**Kick-off: telescopic camera crane, 24 ft class**

We are a young company, and three rental houses want our first cranes on set this season. They need a telescopic camera crane on a steered dolly, with a remote head. One grip guides the arm by feel, while an operator at a desk runs the telescope and the head. We plan 15 cranes a year. Build cost should stay below €60,000 each.

What the users need:

- Reach of 24 ft (7.3 m) from the arm's pivot, with a 40 kg camera.
- Lens heights from 0.3 m to 6 m above a level floor. For work over scenery, the crew sets the arm at least 400 mm higher with the 24 mm ratchet they carry.
- The telescope moves the camera at 1.8 m/s. The head turns at 180°/s about both axes, at least two turns each way.
- The horizon stays level however the arm is tilted.
- The arm covers the full circle round the dolly, and its tail swings within 2.2 m of the centre.
- Parked, it passes a door 1.6 m wide and 2.2 m high and fits a 4.8 m bay.
- Ready to roll with a 5 kg camera, it weighs at most 1,300 kg.

It must fit what the studios have: flat floors, tube track of 1,000 mm gauge, cameras with two 3/8-16 threads, and a 48 V DC supply of 1,800 W. Work is indoors or on dry sets.

Safety: any stop button cuts every drive without help from software. Moving machinery stays at least 100 mm from where the grip holds the arm (ISO 13854).

Process and supplier choices are open.

The designer's answer:

**Balance decides the layout**

A grip can only guide the arm by feel if it balances at every reach, so I start there. The nose reaches 2,100 mm retracted, and three moving sections of 1,750 mm stroke take it to 7,350 mm. Two moving sections would need 2,625 mm of stroke each, and longer tubes than the 4.8 m bay allows with a tail behind them.

I estimate the moving sections at 48, 39 and 37 kg, and the load at the nose at 67 kg: 11 for the levelled mount, 16 for the head and 40 for the camera. They travel one, two and three strokes. A fixed counterweight that balances the retracted arm would leave (48 + 2 × 39 + 3 × 104) × 1.75 m = 770 kg m unbalanced at full reach. A 1,300 kg crane on a 1,100 mm wheelbase resists only 1,300 × 0.55 = 715 kg m, so it would tip. Set for half reach, the weight would still leave 385 kg m at either end, which no grip can hold.

The counterweight therefore runs on a carriage that goes back exactly as far as the first section goes out. It must weigh 438 kg for the heavy camera. The same equation cancels gravity along a tilted arm, so the motor only accelerates and overcomes friction. The weights hang on both sides of the arm, outside the yoke, and run between the handrails. Each is a 12 mm steel plate of 12.4 kg that one person can lift. Eleven a side suit a 5 kg camera. The pins take sixteen for 40 kg, with more bolted to the tail hoop. Fixed tail weights balance the retracted arm, and sliding weights on the handrail trim the rest.

**Four tubes and their belts**

The sections are 6061-T6 extrusions, 260, 200, 138 and 76 mm wide. Steel boxes with the same walls would break the mass limit, and welded sheet would distort and need its rail seats machined over 3 m. A die per section is tooling I accept, because the die also gives rail grooves and thicker lands for screws. At full reach about 6.6 kN m acts at the fixed section's front guides. In the first section's 4 mm walls that is roughly 31 MPa, so stiffness matters more than strength. The front and rear ball blocks stand 1,167 mm apart there, which puts about 3.7 kN on each front block, against 11.4 kN rated.

One main belt loop carries the carriage on its upper run and the first section on its lower. Stage belts make the second and third sections go two and three times as far. If the last section hung on a single belt and it snapped on a tilted arm, the camera would run away. It has two, each 12 mm wide, side by side on the same idlers, as the first stage's forks leave no room for a second of 25 mm. A chain would be noisy on set, and a spindle for each stage would be heavy. The main belt is doubled, two AT10 belts 32 mm wide. At 48° of tilt the carriage pulls 438 × 9.81 × sin 48° = 3.2 kN. The 4.0 m of belt ahead of it and the 2.2 m behind it share that by their stiffness, so the run behind loses 3.2 × 4.0 / 6.2 = 2.1 kN. The drive's rated pull can take up to 1.3 kN more, so about 3.4 kN in each, both belts together, keeps them taut at a steady speed.

The 3.5 N m servo drives through 5:1 and 48:20. That gives 3.5 × 12 × 0.9 / 0.02865 m = 1,320 N at 0.6 m/s, which is 1.8 m/s at the nose. The moving mass referred to the belt is 48 + 4 × 39 + 9 × 104 + 438 = 1,578 kg. The peak of 2,100 N, limited by the teeth of one belt, accelerates it at up to 1.3 m/s², before friction. A run at full speed holds about 280 J, and the two buffers at each end take 200 J each.

**Column, yoke and dolly**

Swing and tilt stay unmotorised. Balance makes that possible, and it saves two large drives. The arm pans on two 30214 taper bearings and tilts on stub axles in 6210 bearings. Slit collars brake both axes. Stops set the tilt at ±48°.

The lift is a Tr30 × 6 spindle inside a 190 mm column, turned by the 24 mm ratchet through a bevel gearbox. With 1,000 kg on it and a friction of 0.1, it needs about 23 N m, and the thread locks itself. A hydraulic column would be quicker but could leak and sink. The stroke is 450 mm.

The dolly is a welded S235 frame, with four tubes from a central box to two cross beams. All four wheels steer about nearly the same point, through crossing tie rods and a strip that links both tillers. The hubs carry a grooved flange at 1,000 mm gauge beside the tyres. Rocking on two wheels, a 1,300 kg crane puts 650 kg on each, and jacks don't help while it rolls. The wheels are therefore rated for 750 kg, and the stub axles are 40 mm thick. They see about 160 MPa, and 240 MPa in a jolt of half the load again. At 35 mm the jolt would reach 360 MPa and bend their S355 steel. These sums leave out the sharp corner at the inner bearing's shoulder and the weld to the knuckle: the corner needs a radius, and the fatigue of both has to be worked out before release.

**Keeping the head upright**

A parallel linkage can't follow a telescope, so a motor levels the nose. It follows the arm's tilt encoder, and an inclinometer only trims it at rest: a hard start of the telescope, 3 × 1.3 = 3.9 m/s² at the nose, would mislead the inclinometer by 22°. Head and camera, 56 kg, hang up to 753 mm below the pivot. Held 50° out of plumb they ask for at most 56 × 9.81 × 0.753 × sin 50° = 317 N m. A 9 N m gear motor on an 80-tooth worm wheel gives at best 9 × 80 × 0.5 = 360 N m. A strain-wave unit of that size would cost more and need a brake too. The flat side of a half-round bronze wheel and the two bearing blocks beside it carry the head.

Head pan and tilt use one motor unit twice: a frameless motor, an 80:1 hollow reducer and a ring encoder. It gives 63 N m. A 40 kg camera 100 mm off balance needs 39 N m, and the camera and its platform slide to remove even that. Slip rings for video and power are costly, so one cable passes each hollow axis and a 2.4 m coil takes up 2.5 turns each way.

**Making fifteen a year**

Nearly everything is cut from plate, bar or tube: laser-cut where the outline does the work, milled or turned where bearings sit. Castings would need patterns for a handful of parts. The belt cover is printed in nylon powder for the same reason. Covers are folded 2 mm 5052 sheet. The drive shaft is 42CrMo4 because keyways cut into it under both belts' pull. Motors, reducers, rails, belts, bearings and wheels are bought.

**Cables, assembly and service**

Supply and desk cables rise beside the column with slack for the lift and half a turn each way. The loom runs along the arm's left side and hangs in loops at the sections' mouths. Amplifier, contactor and main board sit in a box under the tail, held by four knobs.

The frame is welded first, then come wheels, column and pan hub. The sections are nested from the smallest outward. Carriage, drive and uprights join the arm before it is lowered onto the yoke base. Electronics, weights, nose and head follow. Belts are tightened by screws at the carriage clamps and front forks.

**Check against the memo**

- Reach: met, 7,350 mm.
- 40 kg camera: balance, telescope and head drives suffice by calculation, with sixteen weights a side and more on the hoop; the levelling motor does only while the worm's friction stays below about 0.1, and needs more torque if it doesn't. The loaded arm is to be tested.
- Lens height: met, from 0.15 m with the cradle at the floor to 6.69 m with the column up.
- Raising the arm: met, 450 mm with the 24 mm ratchet.
- Telescope and head speeds: met on ratings, to be tested under load. Head turns: met, 2.5 each way.
- Level horizon: missed in quick moves. ±50° covers ±48° of tilt, as long as the arm tilts no faster than 19°/s; after a quicker move the nose has to catch up. The levelling motor must be faster at the same torque, by as much as a grip's quickest tilt shows.
- Full circle: met, but there is no pan stop, so the grip must swing back the way he came. Going on would tear the cables, so a stop that allows half a turn each way has to be added. Tail swing: met, 2.03 m.
- Parked size: met, 1,445 wide, 1,964 high and 4,310 mm long.
- Mass: about 1,090 kg by estimate, to be weighed, and again with the 40 kg camera, as two wheels bear 1,500 kg.
- Floor: met, on four tyres, with the jacks' feet at least 10 mm clear. Track: met only with the road wheels off, or the track on blocks, as the tyres hang 123 mm below the groove. Camera threads: met, two 3/8-16 screws in a slot.
- Supply: missed. The rated pull, 37 A × 48 V = 1,776 W, leaves no room for the new brakes and the faster levelling motor, and short peaks draw more, the telescope's alone 22 A × 780 / 1,320 × 48 V = 624 W. The main board must therefore cap the drives' current as a whole, easing the telescope's ramps first, which slows hard starts. The cap isn't in the model yet, and has to be tested on the studios' supplies.
- Stops: met, one loop feeds the contactor and the brake relay directly.
- Handrail gap: met, more than 130 mm, and more than 100 mm to the hoop behind the weights with the buffers crushed. Flat on the tail cover, the hoop would leave about 70 mm, so it stands off on 40 mm spacers. Its foot clears the rear drawbar by 37 mm at full tilt; 40 mm lower, it would pass with only 6 mm.
- Cost: not costed. The hand-moved arm, the worm drive, the repeated motor unit and the lack of casting patterns serve it, but parts, dies and labour still have to be priced against the €60,000.

Weak spots: each of the last section's two belts must still be shown to hold the load alone, 104 × 9.81 × sin 48° = 758 N at a steady speed and more in a hard start. The worm holds only while friction stays above about 0.08, and lifts the worst load only below about 0.1, which needs a test. The head has no brake, so the camera must be balanced. Levelling motor and head tilt need brakes that close without power, and three times their mass in counterweight. The crane can rock on two wheels, so the jacks go down on rough floors. With the column lowest, a raised rear jack must be lowered before full tilt, and the front drawbar folds up before the arm dips.

The model below doesn't have the faster levelling motor, the pan stop, the current cap or the stub axles' radius yet, nor the two brakes and their counterweight. We won't release it without them, or before the stub axles' fatigue is worked out and the last section's belts and the current cap have passed their tests.

design.py (build123d, millimetres) builds the pieces and their assembly, and ends with product, the parts list, where each made piece names the folder of its shop programs. Its other words: bodies: what moves as one, the first standing still; joins: how the copies of a body hold; joints: a tree, each at 0 in the pose drawn; stops: copies that meet at the end of a range; loops: pins that close a linkage; couples: gears, screws, belts and cables; rolls: how it runs on the floor; cables: drawn only; order: each copy with the way it comes from, and how far; show: about six seconds of the product at work; along: threaded on before the wire is fixed; yearly: how many are made in a year; spec: the ratings, loads, sizes and flows of such a product; drives: what moves each axis; tools: tool points with their payload. Part 1 of 6:

FILE: design.py
"""Telescopic camera crane of the 24 ft class: steered dolly, lifting column, pan yoke, four-section arm with a
running counterweight, levelling nose and two-axis remote head."""

import math
from functools import cache

from build123d import *


UP, DOWN, RIGHT, LEFT, FORE, AFT = (0, 0, 1), (0, 0, -1), (1, 0, 0), (-1, 0, 0), (0, 1, 0), (0, -1, 0)
SIDES = (-1, 1)
BASE = (Align.CENTER, Align.CENTER, Align.MIN)
CLEAR = {3: 3.4, 4: 4.5, 5: 5.5, 6: 6.6, 8: 9, 10: 11, 12: 13.5, 16: 17.5}  # clearance holes, ISO 273
PITCH = {3: 0.5, 4: 0.7, 5: 0.8, 6: 1, 8: 1.25, 10: 1.5, 12: 1.75, 16: 2, 24: 3}
SINK = 2.24  # countersink per thread diameter, ISO 10642
RUN, GLUE = 0.04, 0.05  # a running or slip fit, taken off the shaft; a film of glue
PRESS, SNUG, LEAD_IN = 0.03, 0.01, 0.5  # interference on a bearing ring that turns under its load, and on one that stands; a seat's chamfer
SHEET, BEND_R = 2, 3  # all folded covers


def sin(degrees):
    return math.sin(math.radians(degrees))


def cos(degrees):
    return math.cos(math.radians(degrees))


def grid(x, y, z=0):
    return [(i * x, j * y, z) for i in SIDES for j in SIDES]


def ring(pcd, count, z=0, start=0):
    return [(pcd / 2 * cos(start + 360 * k / count), pcd / 2 * sin(start + 360 * k / count), z) for k in range(count)]


def level(points, z):
    return [(p[0], p[1], z) for p in points]


# ---- Dolly
TYRE_D, TYRE_W, RIM_D = 400, 165, 204  # 16 x 6.50-8
AXLE_Y, AXLE_Z, TYRE_X, GAUGE = 550, TYRE_D / 2, 640, 1000
FRAME_Z, FRAME_H, FRAME_WALL, FRAME_R = 160, 120, 5, 8
FRAME_TOP = FRAME_Z + FRAME_H
HUB_BOX, HUB_WALL, HUB_R, DECK_PLATE, DECK_PLATE_T, FLOOR_T = 220, 8, 12, 320, 20, 10
BEAM_W, BEAM_HALF = 70, 355
DIAGONAL_W, DIAGONAL_ANGLE, DIAGONAL_X = 60, 32, 60
DIAGONAL_SPAN = AXLE_Y - BEAM_W / 2 - HUB_BOX / 2
JACK_BLOCK, JACK_M, JACK_L, JACK_SQUARE = 40, 24, 560, 17
JACK_X = BEAM_HALF + JACK_BLOCK / 2
JACK_CLEAR, JACK_RAISED, JACK_FOOT = 10, 115, 30  # heights of the foot's sole, and its thickness
EAR_T, EAR_X, LASH_X, KINGPIN_X, PIN_D = 15, 230, 255, 440, 20
KINGPIN_HEAD, KNUCKLE, BUSH_OD, BUSH_L, BUSH_FLANGE = 25, 60, 23, 11.5, 1.5
KNUCKLE_H = FRAME_H - 2 * BUSH_FLANGE - 1  # 1 of end play between the welded ears
KNUCKLE_Z = FRAME_TOP - BUSH_FLANGE - 0.1 - KNUCKLE_H
STUB_X = KINGPIN_X + KNUCKLE / 2
HUB_FROM, HUB_TO, HUB_SEATS, RIM_SEAT, RIM_T, RIM_PILOT, RIM_PCD = 9, 190, (12, 171), 165, 5, 84, 108  # along the stub
TRACK_D, TRACK_W, TRACK_GROOVE = 170, 42, (17, 8)  # groove: half width, depth
# Ackermann steering: the arms splay outward and the tie rods cross on the tiller; at full lock the inner wheels turn 31.6 and the outer 18.4
STEER, ARM_PIN, TILLER_PIN, STEER_T, STEER_Z, STEER_STOP_X, STOP_PLAY = 25, (80, 120), (110, 110), 12, 163, 60, 0.4
LINK_PIN = (-69, -9)  # square to the link strip, so that both tillers turn alike
TIE_L = math.hypot(KINGPIN_X + ARM_PIN[0] + TILLER_PIN[0], ARM_PIN[1] - TILLER_PIN[1])
ROD_T, ROD_W, LINK_W, ROD_PIN = 12, 30, 44, 12
SHOULDER, SHOULDER_THREAD, THRUST_WASHER = 16, 11.5, (24, 3)  # the eyes have 1 of end play, twice what the plate's thickness strays
TIE_Z = STEER_Z - ROD_T - 0.1
TILLER_Z = TIE_Z - 0.1 - STEER_T
TILLER_HUB = (40, 15)  # welded under the tiller, so that two bushes take the drawbar's lift
TILLER_HUB_Z = TILLER_Z - TILLER_HUB[1]
POST_END_Z, POST_COLLAR_Z = TILLER_HUB_Z - BUSH_FLANGE - 0.1, TILLER_Z + STEER_T + BUSH_FLANGE + 0.9  # 1 of end play on the steering post
LINK_Z = TILLER_Z - 0.1 - ROD_T
JOGGLE, JOGGLE_AT, JOGGLE_ANGLE, JOGGLE_R = TIE_Z - LINK_Z, 330, 15, 20  # one tie rod lies on the tiller and the other under it; each steps up to its arm
TIE_FOLD = [(-ROD_W / 2, 0), (JOGGLE_AT, 0), (JOGGLE_AT + JOGGLE / math.tan(math.radians(JOGGLE_ANGLE)), JOGGLE), (TIE_L + ROD_W / 2, JOGGLE)]
LOCK_M, LOCK_POINT, LOCK_HOLE, LOCK_THREAD, LOCK_TIP, LOCK_LIFT = 12, 9.5, 9.8, 21, 10, 12
STEER_LOCK_X, STEER_LOCK_TIP = -125, 122
BOSS_Y, BOSS_D, BOSS_L = 215, 30, 45
DRAWBAR_L, DRAWBAR_D, DRAWBAR_X, DRAWBAR_FOLD, HANDLE_D, HANDLE_L = 800, 25, 35.5, 150, 32, 360
DRAWBAR_DROOP = math.degrees(math.asin((TILLER_Z + STEER_T / 2 - HANDLE_D / 2) / DRAWBAR_L))
DECK_T = 3
WASHER_T, HUB_WASHER_T = 4, 6
EYE_H, EYE_BORE, EYE_WIRE, EYE_SHANK = 26, 30, 12, 18  # DIN 580 M12
SOCKET_HOLE, PANEL_T = 22.3, 3  # 22 mm panel parts, IEC 60947-5
BASE_PANEL_AT, BASE_SOCKETS, BASE_STOP = (-110, -330, FRAME_TOP + DECK_T), [(-30, 40), (30, 40)], (95, 40)

# ---- Column
LIFT, LEAD = 450, 6
GEARBOX, GEARBOX_SCREWS, RATCHET_AF, RATCHET_X, RATCHET_L = 70, grid(26, 26), 24, 40, 105
INPUT_D, INPUT_KEY, INPUT_KEYWAY = 14, 5, 9.3  # the gearbox's input shaft, and its key to DIN 6885
GEARBOX_Z = FRAME_TOP - GEARBOX / 2
FOOT, FOOT_T, FOOT_SCREWS = 300, 15, grid(125, 125)  # four M16
FOOT_Z = FRAME_TOP + DECK_PLATE_T
COLUMN_Z, COLUMN_TOP, COLUMN_D, COLUMN_WALL = FOOT_Z + FOOT_T, 1090, 190, 10
COLUMN_BORE = COLUMN_D - 2 * COLUMN_WALL + 0.4  # honed
GUSSET_H, GUSSET_T = 380, 8
KEY_Z, KEY_D, KEY_BOSS, CLAMP_Z, CLAMP_SCREW_L, COLUMN_EYE_Z = 1000, 12, (32, 10), 1060, 21, 985
COLUMN_CLAMPS = [(COLUMN_D / 2 * cos(a), COLUMN_D / 2 * sin(a), z) for a in (225, 315) for z in (860, 1000)]  # between the guides at every height
RAM_D, RAM_WALL, RAM_Z, RAM_TOP = 156, 8, 380, 1102  # the inner column
PLUG_T, GUIDE_T, GUIDE_PCD, NUT_D, NUT_PCD, NUT_FLANGE = 10, 25, 115, 44, 58, 12
GUIDE_RING_T, THRUST_T, SPINDLE_D, SPINDLE_TOP = 4, 14, 30, 900
SPINDLE_FLOAT, CIRCLIP_Z = 3, FOOT_Z - 1.6  # the gaps over the gearbox and under the foot allow for the plates' thickness

# ---- Pan and yoke
DRUM_TOP, PAN_SEAT, PAN_TOP, PAN_HUB_D, PAN_PCD = 1130, 1142, 1210, 186, 156
TAPER = (70, 125, 26.25, 24, 21)  # 30214: bore, outside, width, inner ring, outer ring
SEAL_BORE, SEAL_T, CAP_T, CAP_PCD, PAN_SHIM = 85, 8, 15, 44, (55, 68, 0.5)
MAGNET, MAGNET_SEAT = (6, 3), (6.1, 2.5)  # each encoder's magnet runs 1 to 1.5 from its sensor
MAGNET_HOLDER = (12, 6)  # of aluminium, so that the steel round it doesn't short the magnet's field
PAN_COLLAR_T, PAN_COLLAR_SCREWS = 25, [(87 * cos(a), 87 * sin(a), 0) for a in (150, 180, 210)]
SLIT, LUG, LUG_L, LEVER_X = 6, 18, 30, 17
YOKE_T, YOKE_IN, UPRIGHT_T, UPRIGHT_W = 20, 166, 40, 180
UPRIGHT_RELIEF, UPRIGHT_HOLE, UPRIGHT_POCKET, UPRIGHT_POCKET_Y = 80, 54, (80, 290, 25), -245
YOKE_Z, YOKE_OUT = PAN_TOP + YOKE_T, YOKE_IN + UPRIGHT_T
YOKE_SCREWS = [(s * (YOKE_IN + UPRIGHT_T / 2), y, 0) for s in SIDES for y in (-66, -22, 22, 66)]
LID_PCD, ENCODER_SCREWS = 116, [(-15, 0, 0), (15, 0, 0)]
PIVOT_Z, TILT = 1680, 48
DRUM_D, LINING, TILT_COLLAR_D, TILT_COLLAR_T = 130, (3, 18), 176, 20  # the tilt brakes, inside the uprights; lining: thickness, width
TILT_COLLAR_SCREWS, ENCODER_PLATE_SCREWS = [(78 * cos(a), 78 * sin(a), 0) for a in (-25, 0, 25)], [(-22, 36, 0), (22, 36, 0)]
BRAKE_X, BRAKE_Y, BRAKE_SLEEVE_D, BRAKE_KNOB_Z, BRAKE_ROD_L = YOKE_IN - TILT_COLLAR_T / 2, TILT_COLLAR_D / 2 + LEVER_X, 16, PAN_TOP - 8, 550
YOKE_CLIPS_X = (-175, -115)
TILT_FLANGE_T, TILT_PCD, TILT_SINK, TILT_SINK_D, TILT_BEARING_X, TILT_AXLE_END = 22, 100, 8.5, 15, YOKE_IN + 2, YOKE_OUT - 4.5
BALL = {"6004": (20, 42, 12), "6005": (25, 47, 12), "6008": (40, 68, 15), "6210": (50, 90, 20), "7204": (20, 47, 14)}  # bore, outside, width
SEAT = {size: round(outside - SNUG, 2) for size, (_, outside, _) in BALL.items()}

# ---- Arm, about the tilt axis: half width, underside, top, wall, rear end, front end of each section
SECTIONS = [(130, -160, 120, 6, -1630, 1500), (100, -135, 70, 4, -1560, 1620), (69, -112, 55, 4, -1490, 1690), (38, -89, 41, 4, -1450, 1980)]
HALF, KEEL, ROOF, WALL, REAR, FRONT = zip(*SECTIONS)
STROKE, OVERRUN = 1750, 35  # of each section and of the carriage; how far the buffers give at each end before anything rigid meets
RAIL_Z, BAND, BAND_H, LAND_Z, FLOOR_LAND = -25, 9, 22, (-135, 95), 4
GUIDE_SEAT, GUIDE_PLAY = 2, 0.15  # a groove for each rail and two ribs for its blocks carry the guides' load, so the screws needn't
BLOCK_SHIM, GREASE_AT, GREASE_D = 1, (24, 12), 3.5  # each block's shim is picked to suit the measured extrusions; a needle greases it through the wall
GUIDES = {15: (15, 15, 24, 34, 57, 26, 26, 4, 5.3), 20: (20, 17.5, 30, 44, 78, 36, 32, 5, 8.5)}  # rail w, h; block h, w, l, holes; thread; sink
RAIL_HOLES = {15: (4.5, 7.5), 20: (6, 9.5)}  # hole and counterbore of profile rails 15 and 20, as sold; each rail is the jig for the tapped row under it
RAIL_L, TOP_RAIL_L, RAIL_PITCH = 3130, 2140, 120  # every second screw of the rails is drawn
TOP_RAIL_X, TOP_RAIL_Y = 105, -490
STOP, STOP_SCREWS = (20, 40, 15), [(0, -13, 0), (0, 13, 0)]  # behind each rail; it keeps a section in when its belts are off
BLOCKS_Y = [(REAR[k + 1] + STOP[0] + STROKE + OVERRUN + GUIDES[15][4] / 2, FRONT[k] - 60) for k in range(3)]  # ball blocks inside the first three sections
STOP_ROD_D, STOP_ROD_SEAT, STOP_SLEEVE_D, STOP_SLEEVE_L, STOP_ROD_DROP = 25, 12, 44, 80, 333
STOP_ROD_Y = (STOP_ROD_DROP * cos(TILT) + KEEL[0] - STOP_SLEEVE_D / 2) / sin(TILT)
PIVOT_T = 12
PIVOT_SCREWS = [(y, LAND_Z[0], 0) for y in (-790, -420, -140, 140, 380)] + [(y, LAND_Z[1], 0) for y in (-600, -420, -140, 140, 230)]
MOUTH, MOUTH_LAND, MOUTH_PLAY = 20, 9, 0.3
MOUTH_SCREWS_Z = [LAND_Z, (-110, 45), (-90, 32)]
STRAP_EYE_X, STRAP_W, STRAP_HOOK, STRAP_SWING = 30, 35, (14.3, 8), {"rear": 114, "front": 110}
MOUTH_EYE_X = 110  # the front straps pull close to the mouth frame's legs, beside the head's sweep
SHACKLE_GAP, SHACKLE_EAR, SHACKLE_PIN_Y = 16, 7, 20
LOOM_CLIPS_Y, PIVOT_CLIPS, NOSE_CLIP = (-950, 720, 1100), [(s * 110, LAND_Z[1], 0) for s in SIDES], (1790, RAIL_Z + 12)
MOUTH_CLIPS = (0, 0, 1)  # which screw of each mouth frame holds the loom's clip
LOOM_D = 14
LOOM_OFF = LOOM_D / 2 + 1.5  # from a clip's foot to the loom's middle
# Belts: width, pulley radius under the belt, thickness, teeth, pulley width; clamp width, plate, screw, length, screw rows
MAIN_BELT, AUX_BELT = (32, 27.7, 2.5, 18, 40, 104, 8, 6, 140, (-40, 0, 40)), (25, 15.3, 1.5, 20, 31, 46, 6, 5, 180, (-75, -25, 25, 75))
MAIN_BELTS_X, AUX_X = (-21, 21), ((-45, 45), (0,))  # the main belt and the first stage's are doubled, and either of a pair holds the load alone
NARROW_BELT, NARROW_BELTS_X = 12, (-6.5, 6.5)  # the second stage's pair runs side by side on one set of idlers
MAIN_CHANNEL, AUX_CHANNEL = 2 * MAIN_BELTS_X[1] + MAIN_BELT[0] + 1, AUX_BELT[0] + 1
MAIN_PAD, AUX_PAD, TENSION = 12.3, 5.7, 10  # the clamps and forks that tighten these belts stand in the middle of that travel
MAIN_Z, DRIVE_Y, MOTOR_Z = 110, -1712, -29
MAIN_REACH, AUX_REACH = 38, 23  # from a section's end to its idler
SHIM, IDLER_SIDE = 1, 1.2  # a hardened shim lies in the gap at each side of an idler
MAIN_FORK, AUX_FORK = (120, 2 * MAIN_BELTS_X[1] + MAIN_BELT[4] + 2 * IDLER_SIDE, MAIN_REACH, 62, 10, 26), (45, AUX_BELT[4] + 2 * IDLER_SIDE, AUX_REACH, 40, 8, 10)  # width, gap, reach, foot, thickness, drop
TENSION_FORK = (*AUX_FORK[:3], 52, *AUX_FORK[4:])
FORK_WEB, FORK_EAR, FORK_JACK_X, NUT_CHANNEL, MAIN_PIN, AUX_PIN = 3, (11, 12, 2.5), 29, (8.2, 4.7), 16, 8
MAIN_IDLER_Y = FRONT[0] + MAIN_REACH  # at the mouth, as the section is too long to mill a slot in
MAIN_FORK_SCREWS, AUX_FORK_SCREWS = [(s * 50, y, 0) for s in SIDES for y in (-15, -50)], [(s * 15, y, 0) for s in SIDES for y in (-10, -32)]
FORK_SLOTS = [(x, y - TENSION / 2, 0) for x, y, _ in AUX_FORK_SCREWS]
MAIN_CLAMP_Y, AUX_FRONT_Y, AUX_REAR_Y = -1480, (1400, 1460), -1315
BIG_PULLEY, SMALL_PULLEY, SIDE_BELT_W, SIDE_BELT_T, SIDE_BELT_X = (60.4, 48), (24.8, 20), 20, 2.6, -168  # HTD 8M: radius, teeth
SIDE_PULLEY_W, GEARHEAD, MOTOR_D, MOTOR_END, MOTOR_PCD, MOTOR_PILOT = 28, 5, 135, 220, 100, 70
SHAFT_D, SHAFT_CHAMFER, MOTOR_SHAFT_D, KEY_L = 35, 2.5, 20, 25  # the chamfered shoulders touch the bearings' inner rings only
KEYS = {20: (6, 6, 3.5), 25: (8, 7, 4), 35: (10, 8, 5)}  # DIN 6885, by shaft diameter: width, height, depth in the shaft
KEYWAYS = [*[(x, SHAFT_D) for x in MAIN_BELTS_X], (SIDE_BELT_X + 1, BALL["6005"][0])]  # place along the drive shaft, its diameter there
TAIL_HOLE, TAIL_SEAT, TAIL_T, TAIL_REAR, TAIL_STEP, TAIL_FRONT, TAIL_TOP = 41, 12.5, 15, -1800, -1625, -1535, 195
TAIL_X = HALF[0] + TAIL_T
TAIL_SCREWS = [(y, z, 0) for y in (-1608, -1555) for z in LAND_Z]
BELT_COVER_DEPTH, BELT_COVER_FOOT = 52, -100
BELT_COVER_SCREWS = [(y, z, 0) for y in (TAIL_REAR + 26, TAIL_STEP - 12) for z in (BELT_COVER_FOOT + 12, TAIL_TOP - 12)]
ROLLER_D, ROLLER_Y, ROLLER_Z, TENSIONER_T = 65, DRIVE_Y + 43, MOTOR_Z + 48, 6  # the roller runs on the side belt's back
TENSIONER_SCREWS, TENSIONER_SLOT = [(22, s * 38, 0) for s in SIDES], 8  # the plate stands in the middle of its slots
TAIL_FOLD = [(TAIL_REAR, KEEL[0]), (TAIL_REAR, TAIL_TOP), (TAIL_STEP, TAIL_TOP)]
TAIL_FOLD_SCREWS = [(0, 20), (0, 165), (0, 325), (1, 50), (1, 145)]  # flat, distance along it
HOOP_HALF, HOOP_FOOT, HOOP_TOP, HOOP_D, HOOP_R, HOOP_LUG_Z = 235, -220, 270, 28, 56, 205
HOOP_LINE = [(0.25, HOOP_FOOT), (HOOP_HALF, HOOP_FOOT), (HOOP_HALF, HOOP_TOP), (-HOOP_HALF, HOOP_TOP), (-HOOP_HALF, HOOP_FOOT), (-0.25, HOOP_FOOT)]
HOOP_BARS_Z, HOOP_BAR_W, HOOP_BAR_T, HOOP_WALL, HANDRAIL_WALL = (-95, 105), 35, 12, 2, 3
HOOP_STAND = 40  # off the tail cover, so that the hoop too stays 100 or more from the running weights
HOOP_Y = TAIL_REAR - SHEET - HOOP_STAND - HOOP_BAR_T / 2
# The handrail stays 100 or more from the running weights, the gap for a hand to ISO 13854
RAIL_X, RAIL_REAR, RAIL_FRONT, HANDRAIL_Z, HANDRAIL_D, HANDRAIL_R, FLANGE_T, FLANGE_SCREW = 640, -1930, 620, -135, 32, 80, 8, 32
HANDRAIL_LINE = [(0, RAIL_REAR), (RAIL_X, RAIL_REAR), (RAIL_X, RAIL_FRONT), (HALF[0] + 2, RAIL_FRONT)]
STRAP_BAR_Y, STRAP_BAR_W, STRAP_BAR_T, TRIM_Y, TRIM_L, RIDER_X = -1770, 40, 30, -1675, 65, 100
SLIDER_D, SLIDER_L, SLIDER_Y = 80, 70, -1245
TAIL_FLOOR_Y = (STRAP_BAR_Y + STRAP_BAR_W / 2 + 1, REAR[0] - 1)
TAIL_FLOOR_SCREWS, TAIL_GROMMETS = [(s * (TAIL_X - TAIL_T / 2), y, 0) for s in SIDES for y in (-1738, -1640)], [(60, -1708), (25, -1692)]

# ---- Counterweight
CARRIAGE_Y, CARRIAGE_L, CARRIAGE_T, CARRIAGE_BLOCKS = 385, 360, 20, 120
CARRIAGE_Z = ROOF[0] + GUIDES[20][2]
CROSSBAR, CROSSBAR_W, CROSSBAR_Y, HANGER_X, HANGER_T = 40, 30, 165, 248, 16
CROSSBAR_X = (-112, -55, 55, 112)
TENSION_Y, TENSION_Z, TENSION_WEB, TENSION_SLOT, TENSION_BLOCK_L, TENSION_BLOCK_SCREWS = 97, 4.9, 20, 15, 40, [(-45, 0, 0), (45, 0, 0)]
WEIGHT_L, WEIGHT_H, WEIGHT_T, WEIGHTS, MOST_WEIGHTS, WEIGHT_Y, WEIGHT_Z = 350, 390, 12, 11, 16, 230, 15
TRIM_PLATES = {"Small weight": 3, "Fine weight": 1}  # of the weights' outline: 3.1 and 1 kg
WEIGHT_STACK = ["Weight"] * WEIGHTS + ["Small weight", "Fine weight", "Fine weight"]  # on each side, for this camera
WEIGHT_PINS, WEIGHT_PIN_D, WEIGHT_BOLT = [(-110, 90), (110, 90)], 25, (0, 135)
TAIL_WEIGHTS, TAIL_WEIGHT_T, TAIL_WEIGHT_FRONT, TAIL_RODS = 12, 20, -1722, [(-1755, 160, 0), (-1750, -108, 0)]  # they balance the retracted arm
TAIL_WEIGHT_NOSE, TAIL_WEIGHT_SLOT = (-1655, 10), 72
BUFFER_D, BUFFER_T, BUFFERS = 63, 60, [(s * 75, 58, 0) for s in SIDES]  # two at each end take the 280 J of a run at full speed
BRIDGE_T, BRIDGE_H, BRIDGE_HOLE_Z, BELT_WINDOW, BRIDGE_SCREWS_Z = 20, 90, 14, (MAIN_CHANNEL + 5, 15), (135, 160)
STOP_CHEEK_L, STOP_CHEEK_SCREWS = 160, [(y, LAND_Z[1], 0) for y in (20, 80, 140)]
CARRIAGE_LOCK_X, LOCK_BLOCK, LOCK_BLOCK_SCREWS = -68, (24, 70, 28), [(0, -22, 0), (0, 22, 0)]
SWITCH_X, SWITCHES_Y, LIMIT_SWITCH, SWITCH_SCREWS = 68, (CARRIAGE_Y - STROKE, CARRIAGE_Y), (26, 40, 12), [(0, -24, 0), (0, -13, 0)]
FLAG, FLAG_L, FLAG_SCREWS = 16, 280, [(0, -100, 0), (0, 100, 0)]  # it passes 2 over a switch for the last 140 of the stroke
SWITCH_CLIP_X, SWITCH_CLIPS_Y = 62, (-1200, -750, -300, 150)
BRIDGES_Y = (CARRIAGE_Y - CARRIAGE_L / 2 - STROKE - BUFFER_T, CARRIAGE_Y + CARRIAGE_L / 2 + BUFFER_T)

# ---- Electronics box under the tail
BOX_Y, BOX_L, BOX_HALF, BOX_H, BOX_LIP = -1325, 590, 100, 102, 128
BOX_FLOOR = KEEL[0] - BOX_H
TRAY_FOLD = [(BOX_LIP, KEEL[0]), (BOX_HALF - SHEET, KEEL[0]), (BOX_HALF - SHEET, BOX_FLOOR), (SHEET - BOX_HALF, BOX_FLOOR), (SHEET - BOX_HALF, KEEL[0]), (-BOX_LIP, KEEL[0])]
BOX_KNOBS = grid(117, 220)
AMPLIFIER_Y, AMPLIFIER_SCREWS = -105, grid(50, 85)
SHUNT, SHUNT_Y, SHUNT_SCREWS = (150, 45, 30), -230, [(s * 68, 0, 0) for s in SIDES]
BOARD, BOARD_Y, BOARD_SCREWS, STANDOFF = (150, 110, 1.6), 105, grid(69, 49), 10
BOARD_PLUGS = {"supply": (-48, 44), "contactor": (-25, 44), "desk": (-3, 44), "encoders": (21, 44), "nose": (46, 44),
               "amplifier": (-46, -44), "stop": (-20, -44), "limits": (5, -44), "brake": (28, -44), "fan": (48, -44)}
CONTACTOR_AT, CONTACTOR_SCREWS = (20, 215), [(-34, 0, 0), (34, 0, 0)]
FAN_Y, FAN_SCREWS, SWITCH_Y, FUSES_Y = -100, grid(25, 25), 190, (150, 110, 230)
FRONT_SOCKETS, REAR_SOCKETS = [(x, 50) for x in (-66, -22, 22, 66)], [(-55, 50), (10, 50), (60, 50)]

# ---- Levelling nose
NOSE_Y, NOSE_Z, LEVEL = 2100, -165, 50  # so far ahead and so low that the head pans all round under the raised arm
MODULE, WHEEL_TEETH, WORM_D, WORM_L, WORM_NECK, WHEEL_T, BACKLASH = 3, 80, 36, 75, 26, 30, 0.06
WORM_Z = MODULE * WHEEL_TEETH / 2 + WORM_D / 2
WORM_ROOT, WHEEL_BORE, NOSE_RELIEF = WORM_D - 2.4 * MODULE, BALL["6004"][1], 36
WORM_CHAMFER, WHEEL_END = 7, 32  # the thread runs out on a cone that goes below its root; the wheel's rim ends in a gap between two teeth
WHEEL_HOLES, WHEEL_HOLE_D, PILOT_DEPTH = [(75 * cos(a), 75 * sin(a)) for a in (45, 90, 135)], 46, 3
ECCENTRIC, ECCENTRIC_D, ECCENTRIC_FLANGE = 0.5, 25, (44, 3)  # turning both bushes sets the mesh
SPACER_X, SPACER_BORE, SPACER_ENDS = WHEEL_T / 2 + PILOT_DEPTH + BALL["6004"][2], 20.5, (25, 33)  # from each bearing's inner ring to its cheek
CLAMP_GAP = 1  # bush and axle end this short, so that the end screw squeezes flange, cheek, spacer and inner ring
WORM_TIP = math.pi * MODULE / 2 - (WORM_D - WORM_ROOT) * math.tan(math.radians(20))  # width of the groove's floor
HELIX = math.degrees(math.atan(MODULE / WORM_D))
CHEEK_T, CHEEK_REAR, CHEEK_FRONT, CHEEK_TOP = 10, -240, 100, 210
CHEEK_SCREWS = [(y, z, 0) for y in (-220, -140) for z in (RAIL_Z - NOSE_Z - 14, RAIL_Z - NOSE_Z + 14)]
WORM_SPAN, WORM_PLATE_T, WORM_PLATE_H, GEARMOTOR_SCREWS, WORM_PLATE_SCREWS = 80, 20, 66, grid(29, 25), (-13, 13)
WORM_SET_SCREWS_Z, GUARD_SLOT, GUARD_SCREWS = (-75, -67), (34, 142), grid(15, WORM_SPAN + WORM_PLATE_T / 2)
NOSE_FOLD = [(FRONT[3] - NOSE_Y, CHEEK_TOP), (CHEEK_FRONT, CHEEK_TOP), (CHEEK_FRONT, 100)]
NOSE_FOLD_SCREWS = [(0, 20), (0, 180)]
HANGER_DROP, HANGER_W, HANGER_THICK = 50, 64, 22
MOUNT_D, NOSE_PLATE_T, MOUNT_T, STUD_PCD, STUD_GAP = 170, 12, 8, 144, 26
NOSE_PLATE_SCREWS = [(0, -28, 0), (0, 28, 0), *grid(WHEEL_T / 2 + HANGER_THICK / 2, 20)]
INCLINOMETER_X, CONTROLLER_Y, PAN_DRIVER_Y, NOSE_LEAD_Y = -63, 1905, 1785, -106

# ---- Remote head; its two motor units are alike, measured from the reducer's seat toward the output
UNIT_D, UNIT_L, UNIT_LID, UNIT_PCD, UNIT_SCREWS, UNIT_RATIO = 118, 80, 6, 102, 12, 80
REDUCER_BODY, REDUCER_FLANGE, REDUCER_DEPTH, OUTPUT_Z, OUTPUT_PCD, INPUT_Z, INPUT_PCD, UNIT_BORE = 90, 9, 27.5, 21, 57, -33.5, 35.5, 29
STATOR_D, STATOR_Z, STACK, ROTOR_BORE, LINER_D = 85, -55, 13, 51, 26
READER_SCREWS, LEAD_HOLE, LEAD_HOLE_X = [(35, -6, 0), (35, 6, 0)], 16, -30
MOUNT_Z = PIVOT_Z + NOSE_Z - HANGER_DROP - NOSE_PLATE_T - STUD_GAP - MOUNT_T
HEAD_Z = MOUNT_Z - UNIT_LID - UNIT_L - OUTPUT_Z  # the pan output's face
HEAD_HALF, HEAD_CHEEK_T, HEAD_BEAM_T, HEAD_POST_T, HEAD_DROP, TILT_FACE = 62, 6, 12, 10, 550, 190
HEAD_POST_X = TILT_FACE + OUTPUT_Z + UNIT_L + UNIT_LID
OUTER_FOLD = [(215, 0), (330, -230), (330, -605), (305, -635), (200, -635)]
INNER_FOLD = [(200, -635), (200, -175), (70, -175), (45, -90), (-190, -90), (-190, 0)]
OUTER_FOLD_SCREWS, INNER_FOLD_SCREWS = [(0, 30), (0, 220), (1, 60), (1, 335), (3, 60)], [(0, 230), (0, 415), (1, 65), (3, 40), (3, 200), (4, 55)]
HEAD_BEAM_X, HEAD_BEAM_SCREWS = (-186, 205), (-150, -70, 10, 90, 170)
HEAD_POST_Z, HEAD_POST_SCREWS, DRIVERS_Z = (-617, -215), (-585, -470, -360, -250), (-385, -285)
DRIVER_SCREWS = [(-35, 0, 0), (35, 0, 0)]
CRADLE_T, CRADLE_W, CRADLE_DROP, PLATFORM_L, PLATFORM_W, RIB, RIB_T = 12, 130, 170, 335, 310, 80, 10
RIB_SCREWS, PLATFORM_SCREWS, CAMERA_SCREWS = (25, 55), (-35, 0, 35), (-25, 25)
CAMERA_SLIDE, PLATFORM_RISE = 100, (-20, 70)  # the camera is balanced fore and aft, and in height
CAMERA_LOCK_Z, LOCK_BAR, LOCK_BAR_SCREWS = 85, (25, 20), (6, 19)


# ======== Sketches and features that several pieces share
def outline(*corners):
    """A face in XY through (x, y) or (x, y, corner radius)."""
    face = Face(Wire.make_polygon([(c[0], c[1], 0) for c in corners]))
    for x, y, radius in (c for c in corners if len(c) > 2 and c[2]):
        face = face.fillet_2d(radius, [face.vertices().sort_by_distance((x, y, 0))[0]])
    return face if face.normal_at().Z > 0 else -face


def profile(*corners):
    """The half section of a round piece through (radius, z) or (radius, z, chamfer)."""
    points = []
    for k, corner in enumerate(corners):
        here = Vector(corner[0], 0, corner[1])
        if len(corner) > 2:
            points += [here + (Vector(n[0], 0, n[1]) - here).normalized() * corner[2] for n in (corners[k - 1], corners[(k + 1) % len(corners)])]
        else:
            points.append(here)
    return Face(Wire.make_polygon(points))


def flat_of(fold, k):
    """Start, direction and outward normal of one flat of a folded sheet."""
    start, way = Vector(fold[k]), (Vector(fold[k + 1]) - Vector(fold[k])).normalized()
    return start, way, Vector(-way.Y, way.X)


def folded(fold, thick=SHEET, radius=BEND_R):
    """The section of a sheet that lies to the left of a line of corners."""
    near, far = [fold[0]], [tuple(Vector(fold[0]) + flat_of(fold, 0)[2] * thick)[:2]]
    for k in range(1, len(fold) - 1):
        (_, before, n1), (corner, after, n2) = flat_of(fold, k - 1), flat_of(fold, k)
        outer = corner + (n1 + n2) * (thick / (1 + n1.dot(n2)))
        radii = (radius, radius + thick) if before.cross(after).Z < 0 else (radius + thick, radius)
        near.append((*fold[k], radii[0]))
        far.append((outer.X, outer.Y, radii[1]))
    return outline(*near, fold[-1], tuple(Vector(fold[-1]) + flat_of(fold, len(fold) - 2)[2] * thick)[:2], *far[::-1])


def fold_spots(fold, spots, heights, proud=0):
    """Points on a folded sheet's inner face (or proud of it), each row with its outward normal."""
    for k, distance in spots:
        start, way, out = flat_of(fold, k)
        yield [start + way * distance + out * proud + Vector(0, 0, z) for z in heights], out


def holes(points, d, depth, way=UP, sink=0):
    """Holes that start at the points and run along way, countersunk to the diameter sink."""
    with Locations(*[Plane(Vector(p), z_dir=way).location for p in points]):
        Cylinder(d / 2, depth, align=BASE, mode=Mode.SUBTRACT)
        if sink:
            Cone(sink / 2, d / 2, (sink - d) / 2, align=BASE, mode=Mode.SUBTRACT)


def sunk(points, m, depth, way=UP):
    holes(points, CLEAR[m], depth, way, SINK * m)


def bored_seat(at, d, depth, way=UP):
    holes([at], d, depth, way, d + 2 * LEAD_IN)


def bar(d, length, wall=0):
    """A length of round bar or tube, standing on z = 0."""
    with BuildPart() as stock:
        Cylinder(d / 2, length, align=BASE)
        if wall:
            Hole(d / 2 - wall)
    return stock.part


def box_section(plane, w, h, wall, radius):
    with BuildSketch(plane) as tube:
        RectangleRounded(w, h, radius)
        RectangleRounded(w - 2 * wall, h - 2 * wall, radius - wall, mode=Mode.SUBTRACT)
    return tube.sketch


# ======== Dolly
def make_hub_box():
    with BuildPart() as box:
        extrude(box_section(Plane.XY, HUB_BOX, HUB_BOX, HUB_WALL, HUB_R), FRAME_H)
        holes([(-HUB_BOX / 2, 0, GEARBOX_Z - FRAME_Z)], 30, HUB_WALL, RIGHT)  # for the ratchet stub
    return box.part


def make_column_plate():
    with BuildPart() as plate:
        with BuildSketch():
            RectangleRounded(DECK_PLATE, DECK_PLATE, 15)
            Circle(17, mode=Mode.SUBTRACT)
        extrude(amount=DECK_PLATE_T)
        holes(FOOT_SCREWS, 16, DECK_PLATE_T)
        sunk(level(GEARBOX_SCREWS, DECK_PLATE_T), 6, DECK_PLATE_T, DOWN)
    return plate.part


def make_belly_plate():
    with BuildPart() as plate:
        with BuildSketch():
            RectangleRounded(DECK_PLATE, DECK_PLATE, 15)
            RectangleRounded(180, 120, 20, mode=Mode.SUBTRACT)
        extrude(amount=FLOOR_T)
    return plate.part


def make_diagonal():
    half, lean = DIAGONAL_SPAN / cos(DIAGONAL_ANGLE) / 2, (cos(DIAGONAL_ANGLE), sin(DIAGONAL_ANGLE), 0)
    with BuildPart() as tube:
        extrude(box_section(Plane.YZ, DIAGONAL_W, FRAME_H, FRAME_WALL, FRAME_R), half + DIAGONAL_W, both=True)
        split(bisect_by=Plane((half, 0, 0), z_dir=lean), keep=Keep.BOTTOM)
        split(bisect_by=Plane((-half, 0, 0), z_dir=lean), keep=Keep.TOP)
        holes([(0, -DIAGONAL_W / 2, 0)], 6.6, FRAME_WALL, FORE)  # vent
    return tube.part


def make_cross_beam():
    with BuildPart() as tube:
        extrude(box_section(Plane.YZ, BEAM_W, FRAME_H, FRAME_WALL, FRAME_R), BEAM_HALF, both=True)
        holes([(0, 0, -FRAME_H / 2)], PIN_D, FRAME_WALL)
        holes([(STEER_STOP_X, 0, -FRAME_H / 2)], PIN_D + 0.2, FRAME_H)
        holes([(s * LASH_X, 0, FRAME_H / 2) for s in SIDES], CLEAR[12], FRAME_WALL, DOWN)
        holes([(STEER_LOCK_X, 0, FRAME_H / 2)], LOCK_M, FRAME_WALL, DOWN)
        holes([(STEER_LOCK_X, 0, -FRAME_H / 2)], LOCK_HOLE, FRAME_WALL)
    return tube.part


def make_jack_block():
    with BuildPart() as block:
        Box(JACK_BLOCK, BEAM_W, FRAME_H, align=BASE)
        holes([(0, 0, 0)], JACK_M, FRAME_H)
        holes([(0, 0, 0)], JACK_M + 1, FRAME_H - 45)
    return block.part


def make_ear():
    with BuildPart() as ear:
        with BuildSketch():
            Circle(BEAM_W / 2)
            Rectangle(KINGPIN_X - EAR_X, BEAM_W, align=(Align.MAX, Align.CENTER))
            with Locations((JACK_X - KINGPIN_X, 0)):
                Circle(JACK_M / 2 + 2, mode=Mode.SUBTRACT)
        extrude(amount=EAR_T)
        holes([(0, 0)], PIN_D, EAR_T)
        holes([(LASH_X - KINGPIN_X, 0)], 12, EAR_T)
    return ear.part


def make_deck():
    edge = [(95, DECK_PLATE / 2 + 1, 5), (310, AXLE_Y - 45, 5), (EAR_X - 8, AXLE_Y - 45, 5), (EAR_X - 8, AXLE_Y + 15, 5)]
    with BuildPart() as deck:
        extrude(outline(*edge, *[(-x, y, r) for x, y, r in edge[::-1]]), DECK_T)
        holes([(STEER_LOCK_X, AXLE_Y)], 15, DECK_T)
    return deck.part


def make_socket_panel():  # the crane's connectors and a stop button on the dolly
    with BuildPart() as panel:
        extrude(outline((-60, 0), (125, 0), (125, 70, 12), (-60, 70, 12)), PANEL_T)
        holes([*BASE_SOCKETS, BASE_STOP], SOCKET_HOLE, PANEL_T)
    return panel.part


def make_knuckle():
    with BuildPart() as block:
        Box(KNUCKLE, KNUCKLE, KNUCKLE_H, align=BASE)
        holes([(0, 0, 0)], BUSH_OD, KNUCKLE_H)
        holes([(KNUCKLE / 2, 0, AXLE_Z - KNUCKLE_Z)], 16, KNUCKLE / 2, LEFT)
    return block.part


def make_stub_axle():
    seat, end = (BALL["6008"][0] - RUN / 2) / 2, HUB_SEATS[1] + BALL["6008"][2] - 0.2
    with BuildPart() as stub:
        revolve(profile((0, -14), (7.9, -14, 1), (7.9, 0), (23, 0), (23, HUB_SEATS[0], 0.5), (seat, HUB_SEATS[0]), (seat, end, 1), (0, end)), Axis.Z)
        holes([(0, 0, end)], 12, 32, DOWN)
    return stub.part


def make_steering_arm():
    """It reaches round the track wheel; the left one is the right one turned over."""
    x, y = ARM_PIN
    with BuildPart() as arm:
        extrude(outline((-25, KNUCKLE / 2), (25, KNUCKLE / 2), (25, 92, 15), (x + 17, y - 17, 14), (x + 17, y + 17, 14), (-25, y + 17, 40)), STEER_T)
        holes([ARM_PIN], 10, STEER_T)
    return arm.part


def make_kingpin():
    r, low = (PIN_D - RUN) / 2, 0.2 - FRAME_H - 2 * EAR_T
    with BuildPart() as pin:
        revolve(profile((0, low), (r, low, 1), (r, 0), (17.5, 0), (17.5, KINGPIN_HEAD, 1), (0, KINGPIN_HEAD)), Axis.Z)
        holes([(0, 0, KINGPIN_HEAD)], 12, 29, DOWN)
        holes([(0, 0, low)], 8, 22)
    return pin.part


def make_end_washer():
    with BuildPart() as washer:
        Cylinder(16, WASHER_T, align=BASE)
        Hole(CLEAR[8] / 2)
    return washer.part


def make_hub_washer():
    with BuildPart() as washer:
        Cylinder(24, HUB_WASHER_T, align=BASE)
        Hole(CLEAR[12] / 2)
    return washer.part


def make_hub_spacer():  # between the inner rings, so that the end screw doesn't load the balls
    return bar(48, HUB_SEATS[1] - HUB_SEATS[0] - BALL["6008"][2], 3.5)


def make_wheel_hub():
    """Carries the road wheel; its grooved inner flange is the track wheel, for tube track of 1000 mm gauge."""
    mid, r, seat = GAUGE / 2 - STUB_X, TRACK_D / 2, (BALL["6008"][1] - PRESS) / 2
    inner, (wide, deep) = HUB_SEATS[0] + BALL["6008"][2], TRACK_GROOVE
    with BuildPart() as hub:
        revolve(profile((seat, HUB_FROM, 1), (r, HUB_FROM, 1), (r, mid - wide), (r - deep, mid - 2), (r - deep, mid + 2), (r, mid + wide), (r, HUB_FROM + TRACK_W, 1),
                        (65, HUB_FROM + TRACK_W), (65, RIM_SEAT, 1), (RIM_PILOT / 2 - 0.1, RIM_SEAT), (RIM_PILOT / 2 - 0.1, HUB_TO, 1), (seat, HUB_TO, 1),
                        (seat, HUB_SEATS[1]), (seat - 4, HUB_SEATS[1]), (seat - 4, inner), (seat, inner)), Axis.Z)
        holes(ring(RIM_PCD, 4, RIM_SEAT, 45), 12, 32, DOWN)
    return hub.part


def make_steering_post():
    r, collar, low = (PIN_D - RUN) / 2, POST_COLLAR_Z - FRAME_Z, POST_END_Z - FRAME_Z
    with BuildPart() as post:
        revolve(profile((0, low), (r, low, 0.5), (r, collar), (19.5, collar), (19.5, 0), (r - 0.1, 0), (r - 0.1, 12, 1), (0, 12)), Axis.Z)
        holes([(0, 0, low)], 8, 22)
    return post.part


def make_steering_stop():
    return bar(PIN_D, FRAME_TOP - 1 - TILLER_Z)


def make_tiller():
    """Turned by the drawbar; it works two tie rods and the link strip. The arc slot limits the lock."""
    tip, lock, (x, y) = BOSS_Y - BOSS_D / 2, STEER - math.degrees(STOP_PLAY / STEER_STOP_X), TILLER_PIN
    horn = [(x + 20, y - 20, 15), (x + 20, y + 20, 15), (21, tip - 20, 5), (21, tip)]
    with BuildPart() as plate:
        with BuildSketch():
            add(outline((STEER_LOCK_X - 20, -20, 18), (0, -45, 30), (84, -52, 20), (84, 45, 20), *horn, *[(-x, *rest) for x, *rest in horn[::-1]], (STEER_LOCK_X - 20, 20, 18)))
            SlotArc(Edge.make_circle(STEER_STOP_X, start_angle=-lock, end_angle=lock), PIN_D + 2 * STOP_PLAY, mode=Mode.SUBTRACT)
            with Locations((-15, 90)):
                SlotOverall(130, 60, mode=Mode.SUBTRACT)
        extrude(amount=STEER_T)
        holes([(0, 0)], BUSH_OD, STEER_T)
        holes([(-x, y), (x, y), LINK_PIN], 10, STEER_T)
        holes([(STEER_LOCK_X, 0)], LOCK_HOLE, STEER_T)
    return plate.part


def make_tiller_hub():
    with BuildPart() as hub:
        add(bar(*TILLER_HUB))
        Hole(BUSH_OD / 2)
    return hub.part


def make_drawbar_boss():
    with BuildPart() as boss:
        Cylinder(BOSS_D / 2, BOSS_L)
        Hole(10.2 / 2)
    return boss.part


def make_tie_rod():
    with BuildPart() as rod:
        extrude(Plane.XZ * folded(TIE_FOLD, ROD_T, JOGGLE_R), ROD_W, both=True)
        with BuildSketch():
            with Locations((TIE_L / 2, 0)):
                SlotCenterToCenter(TIE_L, ROD_W)
        extrude(amount=JOGGLE + ROD_T, mode=Mode.INTERSECT)
        holes([(0, 0, 0), (TIE_L, 0, JOGGLE)], ROD_PIN, ROD_T)
    return rod.part


def make_link_strip():
    length = 2 * math.hypot(LINK_PIN[0], AXLE_Y + LINK_PIN[1])
    with BuildPart() as strip:
        with BuildSketch():
            SlotCenterToCenter(length, LINK_W)
        extrude(amount=ROD_T)
        holes([(s * length / 2, 0) for s in SIDES], ROD_PIN, ROD_T)
    return strip.part


def make_drawbar_tube():
    with BuildPart() as tube:
        with Locations((0, 0, -18)):
            add(bar(DRAWBAR_D, DRAWBAR_L + 18, 3))
        holes([(-DRAWBAR_D / 2, 0, 0)], 10.2, DRAWBAR_D, RIGHT)
    return tube.part


def make_drawbar_rung():
    return bar(12, 2 * DRAWBAR_X - DRAWBAR_D)


def make_drawbar_handle():
    with BuildPart() as handle:
        with Locations((0, 0, -HANDLE_L / 2)):
            add(bar(HANDLE_D, HANDLE_L, 2))
        holes([(0, -HANDLE_D / 2, s * DRAWBAR_X) for s in SIDES], DRAWBAR_D + 0.2, HANDLE_D / 2, FORE)
    return handle.part


# ======== Column
def make_ratchet_stub():
    with BuildPart() as stub:
        with BuildSketch():
            RegularPolygon(RATCHET_AF / 2, 6, major_radius=False)
            Circle(INPUT_D / 2, mode=Mode.SUBTRACT)
            Rectangle(INPUT_KEYWAY, INPUT_KEY, align=(Align.MIN, Align.CENTER), mode=Mode.SUBTRACT)
        extrude(amount=RATCHET_L)
        holes([(0, RATCHET_AF / 2, 13)], 6, RATCHET_AF / 2, AFT)
    return stub.part


def make_column_foot():
    with BuildPart() as plate:
        with BuildSketch():
            RectangleRounded(FOOT, FOOT, 15)
        extrude(amount=FOOT_T)
        holes(FOOT_SCREWS, CLEAR[16], FOOT_T)
        holes([(0, 0)], PIN_D, FOOT_T)
    return plate.part


def make_outer_column():
    r = COLUMN_D / 2
    with BuildPart() as tube:
        add(bar(COLUMN_D, COLUMN_TOP - COLUMN_Z, r - COLUMN_BORE / 2))
        for x, y, z in ring(COLUMN_D, 4, CLAMP_Z - COLUMN_Z, 45):
            holes([(x, y, z)], 8, COLUMN_WALL + 2, (-x, -y, 0))
        for x, y, z in COLUMN_CLAMPS:
            holes([(x, y, z - COLUMN_Z)], 12, COLUMN_WALL + 2, (-x, -y, 0))
        holes([(0, r, KEY_Z - COLUMN_Z)], 16, COLUMN_WALL + 2, AFT)
        holes([(r, 0, COLUMN_EYE_Z - COLUMN_Z)], 8, COLUMN_WALL + 2, LEFT)
    return tube.part


def make_key_boss():
    with BuildPart() as boss:
        add(bar(*KEY_BOSS))
        Hole(8)
    return boss.part


def make_gusset():
    reach = (FOOT - COLUMN_D) / 2 - 3
    with BuildPart() as rib:
        extrude(outline((10, 0), (reach, 0), (reach, 40, 20), (14, GUSSET_H, 5), (0, GUSSET_H), (0, 10)), GUSSET_T)
        for height, d in ((60, 26), (120, 22), (175, 17), (225, 13)):
            holes([(d / 2 + 11, height)], d, GUSSET_T)
    return rib.part


def make_column_bush():
    r, bore = COLUMN_BORE / 2 - 0.15, RAM_D / 2 + 0.15
    with BuildPart() as bush:
        revolve(profile((bore, -60, 1), (r, -60, 1), (r, 0), (COLUMN_D / 2, 0), (COLUMN_D / 2, 10, 1), (bore, 10, 1)), Axis.Z)
    return bush.part


def make_inner_column():
    """The slot takes the key screw, and its ends limit the lift."""
    with BuildPart() as tube:
        add(bar(RAM_D, RAM_TOP - RAM_Z, RAM_WALL))
        with BuildSketch(Plane.XZ):
            with Locations((0, KEY_Z - LIFT / 2 - RAM_Z)):
                SlotCenterToCenter(LIFT, KEY_D + 0.2, rotation=90)
        extrude(amount=-RAM_D, mode=Mode.SUBTRACT)
    return tube.part


def make_nut_plug():
    r = RAM_D / 2 - RAM_WALL - 0.2
    with BuildPart() as plug:
        revolve(profile((NUT_D / 2, 0, 1), (RAM_D / 2, 0, 1), (RAM_D / 2, PLUG_T), (r, PLUG_T), (r, 30, 1), (NUT_D / 2, 30, 1)), Axis.Z)
        holes(ring(GUIDE_PCD, 4), 8, 22)
        holes(ring(NUT_PCD, 4, 0, 45), 6, 20)
    return plug.part


def make_guide_disc():
    r = COLUMN_BORE / 2 - 0.15
    with BuildPart() as disc:
        revolve(profile((38, 0, 1), (r, 0, 2), (r, GUIDE_T, 2), (38, GUIDE_T, 1)), Axis.Z)
        holes(ring(GUIDE_PCD, 4), CLEAR[8], GUIDE_T)
    return disc.part


def make_guide_ring():  # spreads the screws' load on the guide disc
    with BuildPart() as plate:
        Cylinder(GUIDE_PCD / 2 + 14, GUIDE_RING_T, align=BASE)
        Hole(GUIDE_PCD / 2 - 14)
        holes(ring(GUIDE_PCD, 4), CLEAR[8], GUIDE_RING_T)
    return plate.part


# ======== Pan and yoke
def make_pan_post():
    """Caps the inner column; its rim is the pan brake's drum. Both inner rings are a light push fit, and a shim under the cap sets their preload."""
    spigot, seat, drum, top = RAM_D / 2 - RAM_WALL - 0.2, PAN_SEAT - RAM_TOP, DRUM_TOP - RAM_TOP, PAN_TOP - RAM_TOP - PAN_SHIM[2]
    with BuildPart() as post:
        revolve(profile((0, -15), (spigot, -15, 1), (spigot, 0), (RAM_D / 2 - 0.05, 0), (RAM_D / 2 - 0.05, drum, 1), (SEAL_BORE / 2, drum), (SEAL_BORE / 2, seat, 1),
                        ((TAPER[0] + SNUG) / 2, seat), ((TAPER[0] + SNUG) / 2, top, 1), (0, top)), Axis.Z)
        holes(ring(CAP_PCD, 4, top), 8, 22, DOWN)
    return post.part


def make_pan_hub():
    r, bore, top = PAN_HUB_D / 2, (TAPER[1] - PRESS) / 2, PAN_TOP - DRUM_TOP - 1
    low, high = PAN_SEAT + TAPER[2] - DRUM_TOP - 1, top - TAPER[2]
    with BuildPart() as hub:
        revolve(profile((bore, 0, 1), (r, 0, 2), (r, top, 2), (bore, top, 1), (bore, high), (bore - 5, high), (bore - 5, low), (bore, low)), Axis.Z)
        holes(ring(PAN_PCD, 8, top, 22.5), 8, 24, DOWN)
        holes(PAN_COLLAR_SCREWS, 6, 18)
    return hub.part


def make_pan_cap():
    with BuildPart() as cap:
        Cylinder(42, CAP_T, align=BASE)
        sunk(ring(CAP_PCD, 4, CAP_T), 8, CAP_T, DOWN)
        holes([(0, 0, CAP_T)], *MAGNET_HOLDER, DOWN)
    return cap.part


def make_magnet_holder():
    r, low = (MAGNET_HOLDER[0] - GLUE) / 2, -MAGNET_HOLDER[1]
    with BuildPart() as holder:
        revolve(profile((0, low), (r, low, LEAD_IN), (r, 0), (0, 0)), Axis.Z)
        holes([(0, 0, 0)], *MAGNET_SEAT, DOWN)
    return holder.part

def collar_outline(outside):
    half = SLIT / 2 + LUG
    with BuildSketch(mode=Mode.PRIVATE) as face:
        Circle(outside / 2)
        Rectangle(outside / 2 + LUG_L, 2 * half, align=(Align.MIN, Align.CENTER))
        fillet([v for v in face.vertices() if abs(abs(v.Y) - half) < 0.01 and v.X < outside / 2], 10)
    return face.sketch


def brake_collar(bore, outside, thick):
    """A slit collar with two lugs toward +x; its screw passes the lug at -y and goes into the other."""
    half = SLIT / 2 + LUG
    with BuildPart() as collar:
        with BuildSketch():
            add(collar_outline(outside))
            Circle(bore / 2, mode=Mode.SUBTRACT)
            Rectangle(outside, SLIT, align=(Align.MIN, Align.CENTER), mode=Mode.SUBTRACT)
        extrude(amount=thick)
        holes([(outside / 2 + LEVER_X, -half, thick / 2)], CLEAR[10], LUG, FORE)
        holes([(outside / 2 + LEVER_X, half, thick / 2)], 10, LUG, AFT)
    return collar.part


def make_pan_brake_collar():
    with BuildPart() as collar:
        add(brake_collar(RAM_D, COLUMN_D + 2, PAN_COLLAR_T))
        sunk(PAN_COLLAR_SCREWS, 6, PAN_COLLAR_T)
    return collar.part


def make_tilt_brake_collar():
    with BuildPart() as collar:
        add(brake_collar(DRUM_D + 2 * LINING[0], TILT_COLLAR_D, TILT_COLLAR_T))
        holes([(-x, y) for x, y, _ in TILT_COLLAR_SCREWS], 8, TILT_COLLAR_T)
    return collar.part


def make_brake_sleeve():
    """Round the brake's rod: it brings the knob's push from under the yoke, out of the weights' way, up to the collar."""
    return bar(BRAKE_SLEEVE_D, PIVOT_Z - SLIT / 2 - LUG - BRAKE_KNOB_Z, 2.5)


def make_yoke_base():
    with BuildPart() as plate:
        with BuildSketch():
            x, y, ear = YOKE_OUT, UPRIGHT_W / 2 + 5, BRAKE_Y + 20
            half = [(-x, -y, 5), (BRAKE_X - 20, -y, 5), (BRAKE_X - 20, -ear, 15), (BRAKE_X + 20, -ear, 15), (BRAKE_X + 20, -y, 5), (x, -y, 5)]
            add(outline(*half, *[(-x, -y, r) for x, y, r in half]))
            Circle(50, mode=Mode.SUBTRACT)
        extrude(amount=YOKE_T)
        holes([(s * BRAKE_X, -s * BRAKE_Y) for s in SIDES], BRAKE_SLEEVE_D + 1, YOKE_T)
        holes([(x, -UPRIGHT_W / 2 - 5, YOKE_T / 2) for x in YOKE_CLIPS_X], 6, 15, FORE)
        holes(ring(PAN_PCD, 8, 0, 22.5), CLEAR[8], YOKE_T)
        holes(YOKE_SCREWS, CLEAR[10], YOKE_T)
        holes(ring(LID_PCD, 4, YOKE_T), 4, 12, DOWN)
    return plate.part


def make_pan_lid():
    with BuildPart() as lid:
        Cylinder(64, PANEL_T, align=BASE)
        Hole(8)
        holes(ring(LID_PCD, 4), CLEAR[4], PANEL_T)
        holes(ENCODER_SCREWS, 3, PANEL_T)
    return lid.part


def make_encoder_plate():
    with BuildPart() as plate:
        extrude(outline((-34, 48, 8), (-28, -22, 14), (28, -22, 14), (34, 48, 8)), PANEL_T)
        Hole(8)
        holes(ENCODER_PLATE_SCREWS, CLEAR[5], PANEL_T)
        holes(ENCODER_SCREWS, 3, PANEL_T)
    return plate.part


def make_yoke_upright():
    """z = 0 is the face toward the arm."""
    drop, seat = PIVOT_Z - YOKE_Z, TILT_BEARING_X - YOKE_IN + BALL["6210"][2]
    with BuildPart() as upright:
        with BuildSketch():
            Circle(UPRIGHT_W / 2)
            Rectangle(UPRIGHT_W, drop, align=(Align.CENTER, Align.MAX))
        extrude(amount=UPRIGHT_T)
        with BuildSketch(Plane.XY.offset(UPRIGHT_T)):
            with Locations((0, UPRIGHT_POCKET_Y)):
                RectangleRounded(*UPRIGHT_POCKET[:2], 20)
        extrude(amount=-UPRIGHT_POCKET[2], mode=Mode.SUBTRACT)
        bored_seat((0, 0), SEAT["6210"], seat)
        holes([(0, 0)], UPRIGHT_RELIEF, seat + 2)
        holes([(0, 0)], UPRIGHT_HOLE, UPRIGHT_T)
        holes(level(ENCODER_PLATE_SCREWS, UPRIGHT_T), 5, 13, DOWN)
        sunk(level(TILT_COLLAR_SCREWS, UPRIGHT_T), 8, UPRIGHT_T, DOWN)
        for s in SIDES:
            bored_seat((s * STOP_ROD_Y, -STOP_ROD_DROP), STOP_ROD_D + 0.1, STOP_ROD_SEAT)
        holes([(s * STOP_ROD_Y, -STOP_ROD_DROP) for s in SIDES], CLEAR[8], UPRIGHT_T)
        holes([(y, -drop, UPRIGHT_T / 2) for _, y, _ in YOKE_SCREWS[:4]], 10, 30, FORE)
    return upright.part


def make_stop_rod():
    """Its ends sit in the uprights. The arm meets the sleeves close to them, so it bears more than it takes to tip the dolly."""
    end = YOKE_IN + STOP_ROD_SEAT
    with BuildPart() as rod:
        Cylinder(STOP_ROD_D / 2, 2 * end)
        for s in SIDES:
            holes([(0, 0, s * end)], 8, 26, (0, 0, -s))
    return rod.part


def make_tilt_axle():
    """Its flange is the tilt brake's drum."""
    face, drum = HALF[0] + PIVOT_T, DRUM_D / 2
    r, nose, seat, end = (BALL["6210"][0] + SNUG) / 2, BALL["6210"][0] / 2 - 0.5, TILT_BEARING_X - face, TILT_AXLE_END - face
    with BuildPart() as axle:
        revolve(profile((0, -10), (12.48, -10, 1), (12.48, 0), (drum, 0, 1), (drum, TILT_FLANGE_T, 1), (30, TILT_FLANGE_T), (30, seat, 0.5), (r, seat),
                        (r, seat + 21), (nose, seat + 23), (nose, end, 1), (0, end)), Axis.Z)
        holes(ring(TILT_PCD, 6, TILT_FLANGE_T), CLEAR[8], TILT_FLANGE_T, DOWN)
        holes(ring(TILT_PCD, 6, TILT_FLANGE_T), TILT_SINK_D, TILT_SINK, DOWN)
        holes([(0, 0, end)], *MAGNET_HOLDER, DOWN)
    return axle.part


# ======== Arm
def rail_spots(length):
    count = int((length - 20) // RAIL_PITCH) + 1
    return [(k - (count - 1) / 2) * RAIL_PITCH for k in range(count)]


def clamp_spots(belt, x=0, y=0, z=0):
    return [(x + s * (belt[5] / 2 - belt[7] - 1), y + row, z) for s in SIDES for row in belt[9]]


def stage_spots(stage, y, z):
    return [spot for x in AUX_X[stage] for spot in clamp_spots(AUX_BELT, x, y, z)]


def block_spots(k, side):
    return [(side * HALF[k], y + i, RAIL_Z + j) for y in BLOCKS_Y[k] for i, j, _ in grid(GUIDES[15][5] / 2, GUIDES[15][6] / 2)]


def fork_spots(k):
    return [(belt_x + x, end + s * y, KEEL[k]) for belt_x in AUX_X[k - 1] for s, end in ((-1, REAR[k]), (1, FRONT[k])) for x, y, _ in AUX_FORK_SCREWS]


def notch(x, z, width, depth=GUIDE_SEAT):
    """The corners of a guide's seat in a wall's face at x, upward; a positive width sinks it toward the arm's middle."""
    half, deep = abs(width) / 2 + GUIDE_PLAY, x - math.copysign(depth, width)
    return [(x, z - half), (deep, z - half), (deep, z + half), (x, z + half)]
